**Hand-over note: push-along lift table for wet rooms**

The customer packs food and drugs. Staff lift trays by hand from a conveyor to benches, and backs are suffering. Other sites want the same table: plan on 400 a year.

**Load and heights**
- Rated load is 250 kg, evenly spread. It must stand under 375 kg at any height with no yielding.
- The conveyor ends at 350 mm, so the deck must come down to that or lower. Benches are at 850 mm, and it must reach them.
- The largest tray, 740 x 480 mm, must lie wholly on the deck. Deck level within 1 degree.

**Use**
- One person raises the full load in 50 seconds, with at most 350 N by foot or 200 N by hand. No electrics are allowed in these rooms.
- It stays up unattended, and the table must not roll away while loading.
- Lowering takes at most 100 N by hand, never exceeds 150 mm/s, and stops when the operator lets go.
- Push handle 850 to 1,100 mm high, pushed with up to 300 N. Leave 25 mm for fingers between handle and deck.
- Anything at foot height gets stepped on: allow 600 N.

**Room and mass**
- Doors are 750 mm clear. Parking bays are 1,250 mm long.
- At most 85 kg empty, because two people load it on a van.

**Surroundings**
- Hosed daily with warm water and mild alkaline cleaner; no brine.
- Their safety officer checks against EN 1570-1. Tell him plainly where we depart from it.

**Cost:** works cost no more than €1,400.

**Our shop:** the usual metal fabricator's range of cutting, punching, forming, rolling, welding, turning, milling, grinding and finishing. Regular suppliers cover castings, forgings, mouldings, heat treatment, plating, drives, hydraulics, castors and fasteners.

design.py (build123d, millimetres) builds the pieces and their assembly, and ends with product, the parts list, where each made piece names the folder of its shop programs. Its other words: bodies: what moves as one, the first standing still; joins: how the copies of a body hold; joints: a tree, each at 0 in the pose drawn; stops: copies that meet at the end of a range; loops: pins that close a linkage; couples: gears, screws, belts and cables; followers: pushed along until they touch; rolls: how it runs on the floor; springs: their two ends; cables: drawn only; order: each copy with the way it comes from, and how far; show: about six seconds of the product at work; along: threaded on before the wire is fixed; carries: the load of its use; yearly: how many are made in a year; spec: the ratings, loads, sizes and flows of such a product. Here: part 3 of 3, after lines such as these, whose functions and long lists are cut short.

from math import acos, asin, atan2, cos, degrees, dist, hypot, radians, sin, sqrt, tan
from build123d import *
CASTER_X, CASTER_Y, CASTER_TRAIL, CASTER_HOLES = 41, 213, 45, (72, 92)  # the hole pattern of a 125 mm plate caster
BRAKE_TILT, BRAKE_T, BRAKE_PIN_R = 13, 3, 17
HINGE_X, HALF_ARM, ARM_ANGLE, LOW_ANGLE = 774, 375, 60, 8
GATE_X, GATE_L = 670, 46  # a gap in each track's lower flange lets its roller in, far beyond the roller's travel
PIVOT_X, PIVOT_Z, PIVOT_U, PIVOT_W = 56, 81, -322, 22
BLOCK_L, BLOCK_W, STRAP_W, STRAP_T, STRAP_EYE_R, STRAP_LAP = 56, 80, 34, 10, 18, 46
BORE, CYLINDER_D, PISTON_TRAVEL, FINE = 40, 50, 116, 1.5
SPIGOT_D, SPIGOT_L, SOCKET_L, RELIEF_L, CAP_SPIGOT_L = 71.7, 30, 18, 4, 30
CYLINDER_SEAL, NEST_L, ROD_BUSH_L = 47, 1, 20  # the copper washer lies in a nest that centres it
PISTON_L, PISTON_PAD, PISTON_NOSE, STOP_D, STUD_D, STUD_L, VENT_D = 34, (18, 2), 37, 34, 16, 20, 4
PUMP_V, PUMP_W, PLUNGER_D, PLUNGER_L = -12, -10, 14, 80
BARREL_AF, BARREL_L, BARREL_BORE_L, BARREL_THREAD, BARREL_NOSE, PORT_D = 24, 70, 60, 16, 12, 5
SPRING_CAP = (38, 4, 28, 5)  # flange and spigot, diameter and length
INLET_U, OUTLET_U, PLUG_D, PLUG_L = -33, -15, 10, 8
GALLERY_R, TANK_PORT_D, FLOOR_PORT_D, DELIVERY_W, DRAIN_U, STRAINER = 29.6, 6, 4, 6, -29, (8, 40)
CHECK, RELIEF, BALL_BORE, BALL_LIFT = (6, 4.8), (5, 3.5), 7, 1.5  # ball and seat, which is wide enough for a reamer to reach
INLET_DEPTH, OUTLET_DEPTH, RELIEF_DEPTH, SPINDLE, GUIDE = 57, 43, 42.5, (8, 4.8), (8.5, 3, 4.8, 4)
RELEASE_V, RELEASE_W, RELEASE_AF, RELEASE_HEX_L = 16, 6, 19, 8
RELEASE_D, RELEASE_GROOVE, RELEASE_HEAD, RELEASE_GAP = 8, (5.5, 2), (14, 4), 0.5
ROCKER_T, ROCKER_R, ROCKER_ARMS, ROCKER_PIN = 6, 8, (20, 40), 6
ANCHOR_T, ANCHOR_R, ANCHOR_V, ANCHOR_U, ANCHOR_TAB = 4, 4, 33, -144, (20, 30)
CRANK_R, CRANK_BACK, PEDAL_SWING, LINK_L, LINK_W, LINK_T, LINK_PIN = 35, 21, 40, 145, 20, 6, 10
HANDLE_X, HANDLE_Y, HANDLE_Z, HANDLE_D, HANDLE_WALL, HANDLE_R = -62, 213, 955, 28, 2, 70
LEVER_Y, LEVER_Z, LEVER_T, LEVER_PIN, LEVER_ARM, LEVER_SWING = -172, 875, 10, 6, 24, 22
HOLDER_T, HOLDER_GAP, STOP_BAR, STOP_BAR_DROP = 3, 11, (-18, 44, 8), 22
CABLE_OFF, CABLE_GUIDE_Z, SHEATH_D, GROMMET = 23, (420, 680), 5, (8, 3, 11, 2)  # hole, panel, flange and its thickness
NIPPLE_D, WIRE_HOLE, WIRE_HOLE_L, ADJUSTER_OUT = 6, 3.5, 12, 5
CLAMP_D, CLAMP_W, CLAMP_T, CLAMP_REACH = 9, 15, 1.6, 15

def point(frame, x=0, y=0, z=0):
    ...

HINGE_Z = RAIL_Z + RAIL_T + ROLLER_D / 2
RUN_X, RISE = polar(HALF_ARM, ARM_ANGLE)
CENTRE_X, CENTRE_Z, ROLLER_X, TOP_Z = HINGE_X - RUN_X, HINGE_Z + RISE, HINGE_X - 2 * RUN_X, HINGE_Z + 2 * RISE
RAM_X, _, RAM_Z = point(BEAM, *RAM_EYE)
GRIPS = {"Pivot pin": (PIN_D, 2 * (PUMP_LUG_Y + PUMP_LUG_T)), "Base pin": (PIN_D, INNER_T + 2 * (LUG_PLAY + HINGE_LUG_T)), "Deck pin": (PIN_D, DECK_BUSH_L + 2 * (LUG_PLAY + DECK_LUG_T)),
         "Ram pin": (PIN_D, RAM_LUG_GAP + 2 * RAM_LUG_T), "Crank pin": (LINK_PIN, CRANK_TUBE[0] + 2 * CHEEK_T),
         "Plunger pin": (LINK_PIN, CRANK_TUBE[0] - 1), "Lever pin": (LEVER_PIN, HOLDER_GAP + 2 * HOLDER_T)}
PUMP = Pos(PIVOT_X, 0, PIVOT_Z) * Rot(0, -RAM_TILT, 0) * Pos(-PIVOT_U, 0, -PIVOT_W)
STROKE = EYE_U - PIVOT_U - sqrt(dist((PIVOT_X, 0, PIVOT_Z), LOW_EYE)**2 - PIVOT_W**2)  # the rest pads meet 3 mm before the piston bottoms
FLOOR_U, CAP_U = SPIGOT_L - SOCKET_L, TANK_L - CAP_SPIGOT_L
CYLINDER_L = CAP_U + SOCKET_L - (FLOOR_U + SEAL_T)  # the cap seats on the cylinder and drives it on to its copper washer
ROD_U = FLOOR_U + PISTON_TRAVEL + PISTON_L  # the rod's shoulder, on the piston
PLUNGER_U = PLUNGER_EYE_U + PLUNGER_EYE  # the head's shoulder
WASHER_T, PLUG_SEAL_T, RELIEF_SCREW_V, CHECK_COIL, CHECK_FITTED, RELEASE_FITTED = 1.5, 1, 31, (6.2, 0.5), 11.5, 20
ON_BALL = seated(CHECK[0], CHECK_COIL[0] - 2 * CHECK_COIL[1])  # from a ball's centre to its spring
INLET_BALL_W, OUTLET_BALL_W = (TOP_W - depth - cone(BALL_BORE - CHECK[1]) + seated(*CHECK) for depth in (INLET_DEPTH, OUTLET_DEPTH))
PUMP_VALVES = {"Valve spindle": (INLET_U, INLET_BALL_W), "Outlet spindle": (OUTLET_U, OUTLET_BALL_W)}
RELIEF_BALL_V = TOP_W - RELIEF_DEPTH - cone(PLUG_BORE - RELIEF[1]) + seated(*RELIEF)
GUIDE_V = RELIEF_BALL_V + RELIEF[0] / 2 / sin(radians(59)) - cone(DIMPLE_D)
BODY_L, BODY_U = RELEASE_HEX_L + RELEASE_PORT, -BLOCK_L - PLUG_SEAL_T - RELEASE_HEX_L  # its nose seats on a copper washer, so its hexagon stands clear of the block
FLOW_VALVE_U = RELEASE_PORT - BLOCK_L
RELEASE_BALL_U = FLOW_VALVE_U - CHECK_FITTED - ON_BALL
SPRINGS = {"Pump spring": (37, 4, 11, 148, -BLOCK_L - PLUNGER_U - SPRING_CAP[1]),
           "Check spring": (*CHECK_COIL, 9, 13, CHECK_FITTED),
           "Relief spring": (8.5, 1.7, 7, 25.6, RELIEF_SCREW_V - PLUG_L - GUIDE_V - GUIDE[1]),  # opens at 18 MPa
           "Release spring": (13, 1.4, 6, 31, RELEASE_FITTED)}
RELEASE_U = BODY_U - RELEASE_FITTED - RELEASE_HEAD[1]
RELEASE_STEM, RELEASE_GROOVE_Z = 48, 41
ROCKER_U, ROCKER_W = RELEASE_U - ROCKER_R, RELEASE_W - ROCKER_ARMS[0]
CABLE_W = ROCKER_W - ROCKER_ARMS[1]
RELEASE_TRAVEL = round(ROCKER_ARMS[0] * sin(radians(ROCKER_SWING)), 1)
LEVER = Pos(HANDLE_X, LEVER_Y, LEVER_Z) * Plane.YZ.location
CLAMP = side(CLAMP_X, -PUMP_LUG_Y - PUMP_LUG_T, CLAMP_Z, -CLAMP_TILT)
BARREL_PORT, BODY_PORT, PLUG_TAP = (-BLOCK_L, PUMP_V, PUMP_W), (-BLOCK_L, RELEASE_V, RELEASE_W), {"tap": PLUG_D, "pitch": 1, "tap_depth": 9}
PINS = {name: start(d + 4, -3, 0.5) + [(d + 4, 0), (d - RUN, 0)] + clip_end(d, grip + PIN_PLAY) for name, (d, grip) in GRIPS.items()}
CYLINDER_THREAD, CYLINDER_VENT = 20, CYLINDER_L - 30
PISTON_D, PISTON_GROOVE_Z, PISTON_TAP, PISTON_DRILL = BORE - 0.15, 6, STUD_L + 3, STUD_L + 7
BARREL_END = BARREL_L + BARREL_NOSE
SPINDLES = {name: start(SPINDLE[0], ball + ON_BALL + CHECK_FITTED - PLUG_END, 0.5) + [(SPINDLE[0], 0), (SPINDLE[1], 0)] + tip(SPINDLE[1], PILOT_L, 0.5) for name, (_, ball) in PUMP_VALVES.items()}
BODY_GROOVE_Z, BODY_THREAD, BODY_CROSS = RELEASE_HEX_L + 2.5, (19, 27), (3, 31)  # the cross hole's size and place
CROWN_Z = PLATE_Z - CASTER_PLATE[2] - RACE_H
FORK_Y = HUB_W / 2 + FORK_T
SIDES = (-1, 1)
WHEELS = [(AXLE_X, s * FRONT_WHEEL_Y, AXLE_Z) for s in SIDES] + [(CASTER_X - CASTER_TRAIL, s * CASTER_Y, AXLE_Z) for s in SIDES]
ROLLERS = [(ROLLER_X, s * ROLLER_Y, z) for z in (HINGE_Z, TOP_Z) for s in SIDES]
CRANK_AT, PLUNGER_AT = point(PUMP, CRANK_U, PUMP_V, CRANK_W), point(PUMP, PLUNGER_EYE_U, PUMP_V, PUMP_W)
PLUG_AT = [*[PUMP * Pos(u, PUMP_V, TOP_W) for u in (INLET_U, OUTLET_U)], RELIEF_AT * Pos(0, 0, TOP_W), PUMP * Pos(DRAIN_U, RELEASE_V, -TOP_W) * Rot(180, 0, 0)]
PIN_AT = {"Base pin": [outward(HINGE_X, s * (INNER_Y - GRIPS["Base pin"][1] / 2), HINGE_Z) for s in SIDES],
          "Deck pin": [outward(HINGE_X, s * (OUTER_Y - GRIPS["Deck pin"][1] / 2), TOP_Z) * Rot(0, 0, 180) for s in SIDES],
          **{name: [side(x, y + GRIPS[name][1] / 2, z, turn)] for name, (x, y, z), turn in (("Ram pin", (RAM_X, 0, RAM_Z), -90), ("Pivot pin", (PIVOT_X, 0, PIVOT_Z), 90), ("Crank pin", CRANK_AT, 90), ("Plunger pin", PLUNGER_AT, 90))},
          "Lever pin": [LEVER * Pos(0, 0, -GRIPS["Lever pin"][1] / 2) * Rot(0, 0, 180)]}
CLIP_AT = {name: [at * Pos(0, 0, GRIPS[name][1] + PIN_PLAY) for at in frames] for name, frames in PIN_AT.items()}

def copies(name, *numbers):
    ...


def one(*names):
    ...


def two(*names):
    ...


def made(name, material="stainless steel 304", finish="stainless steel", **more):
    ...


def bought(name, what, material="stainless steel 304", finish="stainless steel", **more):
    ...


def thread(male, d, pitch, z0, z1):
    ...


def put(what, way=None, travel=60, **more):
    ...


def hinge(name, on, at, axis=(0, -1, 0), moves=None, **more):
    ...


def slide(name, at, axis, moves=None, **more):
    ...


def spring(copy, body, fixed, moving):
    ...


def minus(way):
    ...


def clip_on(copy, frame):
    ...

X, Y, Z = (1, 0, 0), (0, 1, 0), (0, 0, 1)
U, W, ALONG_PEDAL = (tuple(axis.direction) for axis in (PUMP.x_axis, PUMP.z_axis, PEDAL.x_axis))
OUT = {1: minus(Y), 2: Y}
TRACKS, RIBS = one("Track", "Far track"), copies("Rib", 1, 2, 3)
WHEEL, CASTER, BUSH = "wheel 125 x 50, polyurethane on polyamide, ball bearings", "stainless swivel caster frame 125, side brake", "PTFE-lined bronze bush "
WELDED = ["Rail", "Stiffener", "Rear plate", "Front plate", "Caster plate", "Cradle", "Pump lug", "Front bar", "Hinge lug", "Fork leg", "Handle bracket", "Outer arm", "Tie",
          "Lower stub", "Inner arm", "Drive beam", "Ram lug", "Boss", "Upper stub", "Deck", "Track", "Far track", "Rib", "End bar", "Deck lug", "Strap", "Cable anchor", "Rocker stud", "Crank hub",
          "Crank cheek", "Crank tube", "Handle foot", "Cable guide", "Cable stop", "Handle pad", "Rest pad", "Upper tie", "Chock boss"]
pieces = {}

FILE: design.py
for entry in [
    *[made(name) for name in WELDED + ["Roller", "Centre shaft", "Stop pin", "Link", "Spring cap", "Ball guide", "Lever cheek", "Pivot sleeve", *SPINDLES]],
    *[made(name, finish="polished stainless steel") for name in ("Handle", "Tank")],
    made("Pedal bar", "stainless steel 420", "polished stainless steel"),  # hardened and tempered, to be stood on
    *[made(name, "stainless steel 420") for name in [*PINS, "Plunger", "Release pin"]],
    *[made(name, "stainless spring steel 301") for name in SPRINGS],
    made("Rocker", "brass C260", "brass"), made("Lever", "aluminium 6061-T6", "black anodised"),
    made("Valve block", threads=[{"male": False, "d": CYLINDER_D, "pitch": FINE, "from": [FLOOR_U + NEST_L + RELIEF_L, 0, 0], "to": [SPIGOT_L, 0, 0]},
                                 {"male": False, "d": BARREL_THREAD, "pitch": FINE, "from": BARREL_PORT, "to": [BARREL_NOSE - BLOCK_L, PUMP_V, PUMP_W]},
                                 {"male": False, "d": BARREL_THREAD, "pitch": FINE, "from": [BODY_U + BODY_THREAD[0] - 2, RELEASE_V, RELEASE_W], "to": [BODY_U + BODY_THREAD[1] + 2, RELEASE_V, RELEASE_W]}]),
    made("Release body", threads=[thread(True, BARREL_THREAD, FINE, *BODY_THREAD)]),
    made("Cylinder", threads=[thread(True, CYLINDER_D, FINE, z, z + CYLINDER_THREAD) for z in (0, CYLINDER_L - CYLINDER_THREAD)]),
    made("Cap", threads=[thread(False, CYLINDER_D, FINE, 0, SOCKET_L - RELIEF_L)]),
    made("Rod", finish="chrome", threads=[thread(True, STUD_D, 2, -STUD_L, -4)]),
    made("Piston", "phosphor bronze", "bronze", threads=[thread(False, STUD_D, 2, PISTON_L - PISTON_TAP, PISTON_L)]),
    made("Barrel", threads=[thread(True, BARREL_THREAD, FINE, BARREL_L + 3, BARREL_END)]),
    bought("Tyre", WHEEL, "TPU", "#d8261c plastic"), bought("Wheel core", WHEEL, "PA6", "black plastic"), bought("Wheel hub", WHEEL),
    *[bought(name, CASTER) for name in ("Caster mount", "Caster fork", "Brake rocker")],
    *[bought(name, what) for name, what in {
        "Axle bolt": "ISO4017 M12x90", "Axle nut": "ISO7040 M12", "Caster bolt": "ISO4017 M8x25", "Caster nut": "ISO7040 M8", "Pedal bolt": "ISO4017 M8x25",
        "Handle bolt": "ISO4017 M12x35", "Handle washer": "ISO7089 M12", "Adjuster nut": "ISO4035 M6", "Large clip": "DIN6799 12", "Link clip": "DIN6799 8",
        "Small clip": "DIN6799 5", "Lock screw": "ISO4026 M6x8", "Clamp bolt": "ISO4017 M6x10", "Cable clamp": "rubber-lined P-clip DIN 3016, 5 x 15",
        "Cable nipple": "screw-on barrel nipple 6 x 6 for 1.5 mm wire"}.items()],
    *[bought(name, f"BALL {d}", "stainless steel 420") for name, d in (("Check ball", CHECK[0]), ("Relief ball", RELIEF[0]))],  # hardened
    *[bought(name, "ORING " + size, "rubber NBR", "black rubber") for name, size in {"Tank seal": "68x2.5", "Rod seal": "24x3", "Body seal": "15x2", "Release seal": "5.5x1.5"}.items()],
    *[bought(name, what + ", polyurethane 93 Shore A", "TPU", "blue plastic") for name, what in {
        "Piston seal": "U-cup 30 x 40 x 7, 400 bar", "Plunger seal": "U-cup 14 x 20 x 5, 400 bar", "Rod wiper": "wiper ring 25 x 33 x 4", "Plunger wiper": "wiper ring 14 x 20 x 4"}.items()],
    *[bought(name, BUSH + size, "phosphor bronze", "bronze") for name, size in {
        "Long bush": "16 x 18 x 20", "Base bush": "16 x 18 x 12", "Ram bush": "16 x 18 x 12", "Deck bush": "16 x 18 x 10", "Pivot bush": "16 x 18 x 10",
        "Crank bush": "20 x 23 x 20", "Link bush": "10 x 12 x 6", "Rod bush": "25 x 28 x 20"}.items()],
    bought("Link spacer", "nylon spacer 10.5 x 16 x 11", "PA6", "white plastic"),
    *[bought(name, "copper sealing washer DIN 7603 " + size, "copper", "copper") for name, size in {
        "Cylinder washer": "40 x 47 x 2", "Barrel washer": "16 x 22 x 1.5", "Plug washer": "10 x 14 x 1"}.items()],
    bought("Valve plug", "screw plug DIN 908 M10x1", finish="blackened steel", threads=[thread(True, PLUG_D, 1, 0, -PLUG_L)]),
    bought("Valve screw", "set screw DIN 913 M10x1 x 8", threads=[thread(True, PLUG_D, 1, 0, -PLUG_L)]),
    bought("Flow valve", "pressure-compensated flow valve, screw-in insert M10x1 with screen, 1.2 l/min from 4 to 250 bar", threads=[thread(True, PLUG_D, 1, 0, PLUG_L)]),
    bought("Strainer", "push-in suction strainer 8 x 40, 100 micron gauze", "PA6", "white plastic"),
    bought("Cable adjuster", "Bowden cable adjuster M6 with boot", finish="black plastic", threads=[thread(True, 6, 1, 0, -18)]),
    bought("Grommet", "rubber grommet, 5 mm cable, 8 mm hole, 3 mm panel", "rubber", "black rubber"),
    bought("Fill plug", "push-in rubber oil plug, 8 mm", "rubber NBR", "black rubber"),
    bought("Pedal grip", "ribbed rubber grip for 18 mm bar", "rubber", "black rubber"),
]:
    pieces.update(entry)

# All welds are TIG, in jigs; each weldment is deburred, pickled and passivated
welds = [("Rear plate-1", "Caster plate-1"), ("Cradle-1", "Caster plate-1"), ("Cable anchor-1", "Valve block-1"), ("Rocker stud-1", "Cable anchor-1")] + [(c, "Deck-1") for c in TRACKS + RIBS]
for n in (1, 2):
    welds += [(f"{a}-{n}", f"{b}-1") for a, others in {
        "Rail": ("Caster plate", "Rear plate", "Front plate", "Front bar"), "Stiffener": ("Cradle", "Caster plate"), "Pump lug": ("Caster plate", "Cradle"), "Handle bracket": ("Rear plate",),
        "Outer arm": ("Tie",), "Rest pad": ("Tie",), "Handle pad": ("Rear plate",), "Inner arm": ("Drive beam", "Upper tie"), "Ram lug": ("Drive beam",), "End bar": ("Deck",), "Strap": ("Valve block", "Stop pin"),
        "Crank cheek": ("Crank hub", "Crank tube"), "Handle foot": ("Handle",), "Cable guide": ("Handle",), "Lever cheek": ("Handle", "Cable stop")}.items() for b in others]
    welds += [(f"{a}-{n}", f"{b}-{n}") for a, b in (("Stiffener", "Rail"), ("Lower stub", "Outer arm"), ("Upper stub", "Inner arm"), ("Boss", "Inner arm"), ("Rest pad", "Outer arm"), ("Handle pad", "Handle bracket"), ("Chock boss", "Rail"))]
    welds += [(f"End bar-{n}", other) for other in TRACKS + RIBS]
for n in (1, 2, 3, 4):
    welds += [(f"Hinge lug-{n}", "Front bar-1"), (f"Hinge lug-{n}", "Front plate-1"), (f"Fork leg-{n}", "Front bar-1"), (f"Deck lug-{n}", "Deck-1"), (f"Deck lug-{n}", "End bar-2")]
pressed = [(f"Long bush-{n}", f"Roller-{n}") for n in (1, 2, 3, 4)] + [("Pedal grip-1", "Pedal bar-1"), ("Fill plug-1", "Tank-1"), ("Rod bush-1", "Cap-1"), ("Strainer-1", "Valve block-1")]
pressed += [(seal, other) for seal, seat in zip(two("Tank seal"), one("Valve block", "Cap")) for other in (seat, "Tank-1")]  # the O-rings, squeezed 20%, grip the tank all round
for n in (1, 2):
    pressed += [(f"Long bush-{n + 4}", f"Boss-{n}"), (f"Base bush-{n}", f"Inner arm-{n}"), (f"Deck bush-{n}", f"Outer arm-{n}"), (f"Crank bush-{n}", "Crank hub-1"),
                (f"Ram bush-{n}", f"Ram lug-{n}"), (f"Pivot bush-{n}", f"Pump lug-{n}"), (f"Link bush-{2 * n - 1}", f"Link-{n}"), (f"Link bush-{2 * n}", f"Link-{n}")]


def wheel(n):
    return [f"{name}-{n}" for name in ("Tyre", "Wheel core", "Wheel hub")]


def rollers(first):
    return [step for n in (1, 2) for k in [first + n - 1] for step in (
        {"group": f"roller {k}", "steps": [put(f"Roller-{k}"), put(f"Long bush-{k}", OUT[n], 25)]}, put(f"@roller {k}", OUT[n], 30), put(f"Large clip-{k}", Z, 25))]


def from_outside(*names):
    return [put(f"{name}-{n}", OUT[n], 30) for name in names for n in (1, 2)]


def pinned(name, clips, *way_in):
    return [step for n, clip in enumerate(clips) for step in (
        put(f"{name}-{n + 1}", path=[PIN_AT[name][n].z_axis.direction * -(GRIPS[name][1] + 8), *way_in]), clip_on(clip, CLIP_AT[name][n]))]


TWIST = 36  # the outer frame goes in askew, and is twisted square with its rollers in the rails
DECK_TILT = 10  # the deck is lowered nose up, its gates over the rollers, then slid forward and swung down on to the outer arms
TILTED = Rot(0, -DECK_TILT, 0)
order = [
    put("Caster plate-1"), put("Cradle-1", minus(Z)), put(two("Pump lug"), minus(Z)), put(two("Rail"), Z), put(two("Stiffener"), minus(Z)), put("Rear plate-1", minus(X)),
    put(two("Handle bracket"), minus(X)), put(two("Handle pad"), minus(Z)), put("Front bar-1", minus(Z)), put(copies("Fork leg", 1, 2, 3, 4), minus(Z)),
    put(copies("Hinge lug", 1, 2, 3, 4), Z), put("Front plate-1", X), *from_outside("Chock boss", "Pivot bush"),
    {"group": "outer frame", "steps": [put("Tie-1"), put(two("Rest pad"), Z), *from_outside("Outer arm", "Lower stub", "Deck bush"), *rollers(1)]},
    put("@outer frame", Z, 100, turn={"at": (ROLLER_X, 0, HINGE_Z), "axis": Z, "angle": TWIST}),
    {"group": "inner frame", "steps": [put("Drive beam-1"), put(two("Ram lug"), Z), put("Inner arm-1", OUT[1]), put("Upper tie-1", Y), put("Inner arm-2", OUT[2]),
                                       *from_outside("Boss", "Upper stub", "Base bush", "Ram bush"), put("Long bush-5", OUT[1], 25), put("Long bush-6", OUT[2], 25), *rollers(3)]},
    put("@inner frame", (-RUN_X / HALF_ARM, 0, RISE / HALF_ARM), 550), *pinned("Base pin", copies("Large clip", 7, 8), (-90, 0, 0), (0, 0, -100)),
    put("Centre shaft-1", minus(Y), 400), put(copies("Large clip", 5, 6), Z, 25),
    {"group": "top", "steps": [put("Deck-1"), *[put(c, minus(Z)) for c in (two("End bar"), copies("Deck lug", 1, 2, 3, 4), TRACKS, RIBS)]]},
    put("@top", path=[point(TILTED, ROLLER_X - GATE_X), point(TILTED, z=200)], turn={"at": (ROLLER_X, 0, TOP_Z), "axis": minus(Y), "angle": DECK_TILT}),
    *pinned("Deck pin", copies("Large clip", 9, 10), (0, 0, -100)),
    {"group": "power unit", "steps": [
        put("Valve block-1"), put("Strap-1", OUT[1]), put("Stop pin-1", Y), put("Strap-2", OUT[2]),
        {"group": "anchor", "steps": [put("Cable anchor-1"), put("Rocker stud-1", minus(Y), 20)]}, put("@anchor", minus(U), 30),
        put(two("Check ball"), W, 70), put(two("Check spring"), W, 70), put(one(*SPINDLES), W, 70), *[put(c, Y, 60) for c in one("Relief ball", "Ball guide", "Relief spring", "Valve screw")],
        *[put(f"{name}-{n}", at.z_axis.direction, 15) for n, at in enumerate(PLUG_AT, 1) for name in ("Plug washer", "Valve plug")],
        put("Flow valve-1", minus(U), 70), put("Plug washer-5", minus(U), 50),
        {"group": "release valve", "steps": [put("Release body-1"), put("Body seal-1", U, 45), put("Check ball-3", U, 25), put("Check spring-3", U, 25)]}, put("@release valve", minus(U), 50),
        {"group": "release pin", "steps": [put("Release pin-1"), put("Release spring-1", U, 80), put("Release seal-1", U, 30)]}, put("@release pin", minus(U), 45),
        put("Rocker-1", minus(Y), 15), put("Small clip-1", minus(W), 15), put("Cable nipple-2", minus(Y), 10),
        put("Adjuster nut-2", minus(U), 10), put("Cable adjuster-2", minus(U), 25), put("Adjuster nut-3", U, 10),
        put("Cylinder washer-1", U, 25), put("Tank seal-1", U, 20),
        {"group": "ram", "steps": [put("Rod-1"), put("Piston-1", minus(U), 25), put("Piston seal-1", minus(U), 20), put("Cylinder-1", U, 440)]},  # rod first, so the seal never crosses the vent
        put("@ram", U, 25), put("Strainer-1", U, 12), put("Tank-1", U, 450),
        {"group": "cap", "steps": [put("Cap-1"), put("Rod bush-1", minus(U), 45), put("Rod seal-1", U, 20), put("Rod wiper-1", U, 10), put("Tank seal-2", minus(U), 25)]}, put("@cap", U, 240),  # 450 Nm, with anti-seize
        put("Fill plug-1", W, 15),
        {"group": "barrel", "steps": [put("Barrel-1"), put("Plunger seal-1", minus(U), 20), put("Plunger wiper-1", minus(U), 10)]},
        put("Barrel washer-1", minus(U), 10), put("@barrel", minus(U), 20), put("Pump spring-1", minus(U), 80),
        {"group": "plunger", "steps": [put("Plunger-1"), put("Spring cap-1", U, 90)]}, put("@plunger", minus(U), 90),
        *[{"group": f"link {n}", "steps": [put(f"Link-{n}"), put(copies("Link bush", 2 * n - 1, 2 * n), OUT[n], 10)]} for n in (1, 2)],
        {"group": "crank", "steps": [put("Crank tube-1"), *from_outside("Crank cheek"), put("Crank hub-1", Y, 80), *from_outside("Crank bush"),
                                     *[put(c, minus(Z)) for c in ("@link 1", "Link spacer-1", "@link 2")], *pinned("Crank pin", ["Link clip-1"])]},
        # The sleeve takes the pump spring's thrust, so that the unit is bled and its relief set on the bench
        put("@crank", minus(U), 80), *pinned("Plunger pin", ["Link clip-2"]), put("Pivot sleeve-1", Y, 105), put(copies("Lock screw", 2, 3), minus(U), 12)]},
    put("@power unit", path=[[-130 * c for c in U], [0, 0, -400]]),
    *pinned("Pivot pin", ["Large clip-12"], (0, 0, -60)), *pinned("Ram pin", ["Large clip-11"]), put("Lock screw-1", U, 12),
    *[step for n in (1, 2) for step in (
        put(wheel(n), minus(Z), 120), put(f"Axle bolt-{n}", OUT[n], 95), put(f"Axle nut-{n}", minus(OUT[n]), 25),
        {"group": f"caster {n}", "steps": [put([f"{name}-{n}" for name in ("Caster mount", "Caster fork", "Brake rocker")]), put(wheel(n + 2), minus(Z), 120),
                                           put(f"Axle bolt-{n + 2}", Y, 95), put(f"Axle nut-{n + 2}", minus(Y), 25)]},
        put(f"@caster {n}", minus(Z)), put(copies("Caster bolt", *range(4 * n - 3, 4 * n + 1)), path=[[0, 0, 90], [0, 160 * SIDES[n - 1], 0]]),
        *[put(copies("Caster nut", 4 * n - 4 + k, 4 * n - 2 + k), path=[[0, 0, -16], [0, 60 * SIDES[k - 1], 0], [0, 0, -140]]) for k in (1, 2)])],
    {"group": "handle", "steps": [
        put("Handle-1"), put(two("Handle foot"), minus(Z), 40), put(two("Cable guide"), Y, 20),
        {"group": "holder", "steps": [put("Cable stop-1"), put("Lever cheek-1", minus(X), 20), put("Lever cheek-2", X, 20)]}, put("@holder", (0, 1, -1), 60),
        {"group": "lever", "steps": [put("Lever-1"), put("Cable nipple-1", X, 12)]}, put("@lever", Y, 90), *pinned("Lever pin", ["Small clip-2"]),
        put(two("Grommet"), Z, 10), put("Adjuster nut-1", minus(Z), 10), put("Cable adjuster-1", minus(Z), 25)]},
    put("@handle", minus(X), 100), put(two("Handle washer"), minus(Z), 20), put(two("Handle bolt"), minus(Z), 35), put("Cable clamp-1", minus(Y), 15), put("Clamp bolt-1", minus(Y), 15),
    {"group": "pedal", "steps": [put("Pedal bar-1"), put("Pedal grip-1", minus(Y), 100)]}, put("@pedal", ALONG_PEDAL, 160), put("Pedal bolt-1", minus(Y), 25)]

PIVOT_AT, CABLE_Y = (PIVOT_X, 0, PIVOT_Z), CABLE_OFF - HANDLE_Y
SHEATH = [["base", point(LEVER, LEVER_ARM, -STOP_BAR_DROP - STOP_BAR[2] - ADJUSTER_OUT - 6), minus(Z)], *[["base", (HANDLE_X, CABLE_Y, z), minus(Z)] for z in CABLE_GUIDE_Z[::-1]],
          ["base", (-125, -105, 195), (-0.4, 0.3, -1)], ["base", (-85, -80, 125), (1, 0, -0.2)], ["base", point(CLAMP, z=CLAMP_D / 2), tuple(CLAMP.x_axis.direction)],
          ["base", (160, -25, 47), (1, 0.9, -0.3)], ["pump", point(PUMP, ANCHOR_U - ADJUSTER_OUT - 6, RELEASE_V, CABLE_W), U]]
IN_CYLINDER, IN_TANK, IN_BARREL = point(PUMP, 50), point(PUMP, 50, 0, -GALLERY_R), point(PUMP, -BLOCK_L - 20, PUMP_V, PUMP_W)
product = {
    "name": "Stainless scissor lift cart, 250 kg",
    "yearly": 400,
    "pieces": pieces,

    "bodies": {
        "base": one("Caster plate"),
        "inner frame": two("Inner arm", "Ram lug", "Ram bush", "Boss", "Upper stub", "Base bush") + one("Drive beam", "Upper tie") + copies("Long bush", 5, 6) + copies("Large clip", 3, 4),
        "outer frame": two("Outer arm", "Rest pad", "Lower stub", "Deck bush") + one("Tie", "Centre shaft") + copies("Large clip", 1, 2, 5, 6),
        "deck": one("Deck") + two("End bar", "Deck pin") + TRACKS + RIBS + copies("Deck lug", 1, 2, 3, 4) + copies("Large clip", 9, 10),
        **{f"roller {n}": [f"Roller-{n}", f"Long bush-{n}"] for n in (1, 2, 3, 4)},
        "pump": one("Valve block", "Cylinder washer", "Cylinder", "Tank", "Cap", "Rod seal", "Rod bush", "Rod wiper", "Fill plug", "Strainer", "Barrel washer", "Barrel", "Plunger seal", "Plunger wiper",
                    *SPINDLES, "Relief spring", "Valve screw", "Flow valve", "Release body", "Body seal", "Release spring", "Cable anchor", "Rocker stud", "Small clip", "Stop pin", "Pivot sleeve", "Pivot pin")
        + two("Strap", "Tank seal") + copies("Plug washer", 1, 2, 3, 4, 5) + copies("Valve plug", 1, 2, 3, 4) + copies("Check spring", 1, 2, 3)
        + copies("Lock screw", 2, 3) + copies("Adjuster nut", 2, 3) + ["Cable adjuster-2", "Large clip-12"],
        "rod": one("Rod", "Piston", "Piston seal", "Ram pin", "Lock screw") + ["Large clip-11"],
        "pedal": one("Crank hub", "Crank tube", "Crank pin", "Link clip", "Link spacer", "Pedal bar", "Pedal bolt", "Pedal grip") + two("Crank cheek", "Crank bush"),
        **{f"link {n}": [f"Link-{n}", *copies("Link bush", 2 * n - 1, 2 * n)] for n in (1, 2)},
        "plunger": one("Plunger", "Spring cap", "Plunger pin", "Pump spring") + ["Link clip-2"],
        "lever": one("Lever", "Cable nipple"), "rocker": ["Rocker-1", "Cable nipple-2"], "release pin": one("Release pin", "Release seal"),
        "inlet valve": ["Check ball-1"], "outlet valve": ["Check ball-2"], "release valve": ["Check ball-3"], "relief valve": one("Relief ball", "Ball guide"),
        **{f"wheel {n}": wheel(n)[:2] for n in (1, 2, 3, 4)},
        **{f"swivel {n}": [f"Caster fork-{n}", f"Wheel hub-{n + 2}", f"Axle bolt-{n + 2}", f"Axle nut-{n + 2}"] for n in (1, 2)},
        **{f"brake {n}": [f"Brake rocker-{n}"] for n in (1, 2)}},
    "joins": [[*pair, "weld"] for pair in welds] + [[*pair, "press"] for pair in pressed],

    "joints": [
        # The next hinges, and those of the links, have no range of their own: the loops limit them
        hinge("ram tilt", "base", PIVOT_AT, moves="pump"),
        slide("ram", (ROD_U, 0, 0), U, "rod", range=[-STROKE, 0], holds_by=["Check ball-2", "Valve block-1"]),  # it stands on the oil that the outlet and release balls trap
        hinge("base hinge", "base", (HINGE_X, 0, HINGE_Z), moves="inner frame"),
        hinge("scissor", "inner frame", (CENTRE_X, 0, CENTRE_Z), moves="outer frame"),
        hinge("deck hinge", "outer frame", (HINGE_X, 0, TOP_Z), moves="deck"),
        *[hinge(f"roller {n}", "outer frame" if n < 3 else "inner frame", at) for n, at in enumerate(ROLLERS, 1)],
        hinge("pedal", "pump", PIVOT_AT, range=[0, PEDAL_SWING]),
        *[hinge(f"link {n}", "pedal", CRANK_AT) for n in (1, 2)],
        slide("plunger", (PLUNGER_U + PLUNGER_L, PUMP_V, PUMP_W), U, range=[0, 24]),
        hinge("lever", "base", point(LEVER), X, range=[0, LEVER_SWING], holds_by="hand"),  # the release spring pulls it back through the cable
        hinge("rocker", "pump", point(PUMP, ROCKER_U, RELEASE_V, ROCKER_W), Y),  # the cable swings it 13 degrees, between the lever's stops
        slide("release pin", (RELEASE_U + RELEASE_GROOVE_Z, RELEASE_V, RELEASE_W), U, range=[0, RELEASE_TRAVEL]),
        slide("release valve", (RELEASE_BALL_U, RELEASE_V, RELEASE_W), U, range=[0, RELEASE_TRAVEL - RELEASE_GAP]),
        slide("inlet valve", (INLET_U, PUMP_V, INLET_BALL_W), W, range=[0, BALL_LIFT], holds_by="load"),
        slide("outlet valve", (OUTLET_U, PUMP_V, OUTLET_BALL_W), W, range=[0, BALL_LIFT], holds_by="load"),
        slide("relief valve", (INLET_U, RELIEF_BALL_V, PUMP_W), Y, range=[0, 1], holds_by="load"),  # oil lifts it about this far; only its spring ends the travel
        *[hinge(f"swivel {n}", "base", (CASTER_X, s * CASTER_Y, CROWN_Z), Z) for n, s in enumerate(SIDES, 1)],
        *[hinge(f"wheel {n}", "base" if n < 3 else f"swivel {n - 2}", at, Y) for n, at in enumerate(WHEELS, 1)],
        *[hinge(f"brake {n}", f"swivel {n}", (x, y - FORK_Y, z), range=[0, 2 * BRAKE_TILT], holds_by=[f"Brake rocker-{n}", f"Caster fork-{n}"]) for n, (x, y, z) in enumerate(WHEELS[2:], 1)]],
    "loops": [
        {"between": ["rod", "inner frame"], "at": (RAM_X, 0, RAM_Z), "axis": Y},
        {"between": ["base", "roller 1"], "type": "slot", "along": X, "at": ROLLERS[0], "axis": Y},
        {"between": ["deck", "roller 3"], "type": "slot", "along": X, "at": ROLLERS[2], "axis": Y},
        *[{"between": [f"link {n}", "plunger"], "at": PLUNGER_AT, "axis": Y} for n in (1, 2)]],
    "couples": [{"follows": "rocker", "drive": "lever", "ratio": LEVER_ARM / ROCKER_ARMS[1], "cable": True}],
    "followers": [{"joint": "release pin", "between": ["Release pin-1", "Rocker-1"], "toward": -1}, {"joint": "release valve", "between": ["Check ball-3", "Release pin-1"], "toward": -1}],
    "stops": [{"joint": joint, "at": at, "between": [moving, f"{fixed}-1"]} for joint, at, moving, fixed in (
        ("ram", 0, "Rod-1", "Cap"), ("ram", -STROKE, "Inner arm-1", "Rest pad"), ("pedal", 0, "Crank cheek-1", "Stop pin"), ("pedal", PEDAL_SWING, "Crank cheek-1", "Stop pin"),
        ("lever", 0, "Lever-1", "Cable stop"), ("lever", LEVER_SWING, "Lever-1", "Cable stop"),
        ("inlet valve", 0, "Check ball-1", "Valve block"), ("outlet valve", 0, "Check ball-2", "Valve block"), ("release valve", 0, "Check ball-3", "Release body"),
        ("inlet valve", BALL_LIFT, "Check ball-1", "Valve spindle"), ("outlet valve", BALL_LIFT, "Check ball-2", "Outlet spindle"), ("relief valve", 0, "Relief ball-1", "Valve block"))],
    "springs": [
        spring("Pump spring-1", "plunger", (-BLOCK_L, PUMP_V, PUMP_W), (PLUNGER_U + SPRING_CAP[1], PUMP_V, PUMP_W)),
        spring("Release spring-1", "release pin", (BODY_U, RELEASE_V, RELEASE_W), (RELEASE_U + RELEASE_HEAD[1], RELEASE_V, RELEASE_W)),
        *[spring(f"Check spring-{n}", body, (u, PUMP_V, w + ON_BALL + CHECK_FITTED), (u, PUMP_V, w + ON_BALL)) for n, body, (u, w) in zip((1, 2), ("inlet valve", "outlet valve"), PUMP_VALVES.values())],
        spring("Check spring-3", "release valve", (FLOW_VALVE_U, RELEASE_V, RELEASE_W), (RELEASE_BALL_U + ON_BALL, RELEASE_V, RELEASE_W)),
        spring("Relief spring-1", "relief valve", (INLET_U, RELIEF_SCREW_V - PLUG_L, PUMP_W), (INLET_U, GUIDE_V + GUIDE[1], PUMP_W))],
    "cables": [{"d": SHEATH_D, "finish": "black rubber", "through": SHEATH},
               {"d": 1.5, "finish": "stainless steel", "through": [["lever", point(LEVER, LEVER_ARM), minus(Z)], *SHEATH, ["rocker", point(PUMP, ROCKER_U, RELEASE_V, CABLE_W), U]]}],
    "rolls": {"along": X, "wheels": [[f"wheel {n}", f"Tyre-{n}"] for n in (1, 2, 3, 4)]},
    "order": order,
    "carries": [{"on": ["Deck-1"], "newtons": 2450}],
    "spec": {"size": [1120, 560, 970],
             "work": [{"drive": "ram", "by": "fluid", "out": "base hinge", "travel": 52}, {"drive": "pedal", "by": "foot", "out": "plunger", "travel": 23, "newtons": 2450},
                      {"drive": "lever", "by": "hand", "out": "release pin", "travel": 4.5, "newtons": 200}],
             "loads": [{"on": "Deck-1", "newtons": 2450, "way": minus(Z)}, {"joint": "pedal", "newtons": 600}, {"on": "Handle-1", "newtons": 300, "way": X, "at": (HANDLE_X, 0, HANDLE_Z)},
                       {"in": "Cylinder-1", "bar": 180}, {"in": "Barrel-1", "bar": 180}],
             "flows": [{"of": "oil", "bar": 180, "in": IN_CYLINDER, "out": IN_TANK, "open": {"lever": LEVER_SWING}, "shut": {"lever": 0}, "bore": 0.3},
                       {"of": "oil", "bar": 1, "in": IN_TANK, "out": IN_BARREL, "open": {"inlet valve": BALL_LIFT}, "shut": {"inlet valve": 0}, "bore": 1},
                       {"of": "oil", "bar": 180, "in": IN_BARREL, "out": IN_CYLINDER, "open": {"outlet valve": BALL_LIFT}, "shut": {"outlet valve": 0}, "bore": 1}]},
    "show": [{"move": {"lever": LEVER_SWING}, "seconds": 0.3}, {"move": {"ram": -STROKE}, "seconds": 1.5}, {"move": {"lever": 0}, "seconds": 0.3}, {"move": {"roll": 250}, "seconds": 1},
             *[step for k in (3, 2, 1, 0) for step in ({"move": {"pedal": PEDAL_SWING, "ram": -STROKE * k / 4}, "seconds": 0.5}, {"move": {"pedal": 0}, "seconds": 0.3})]],
}
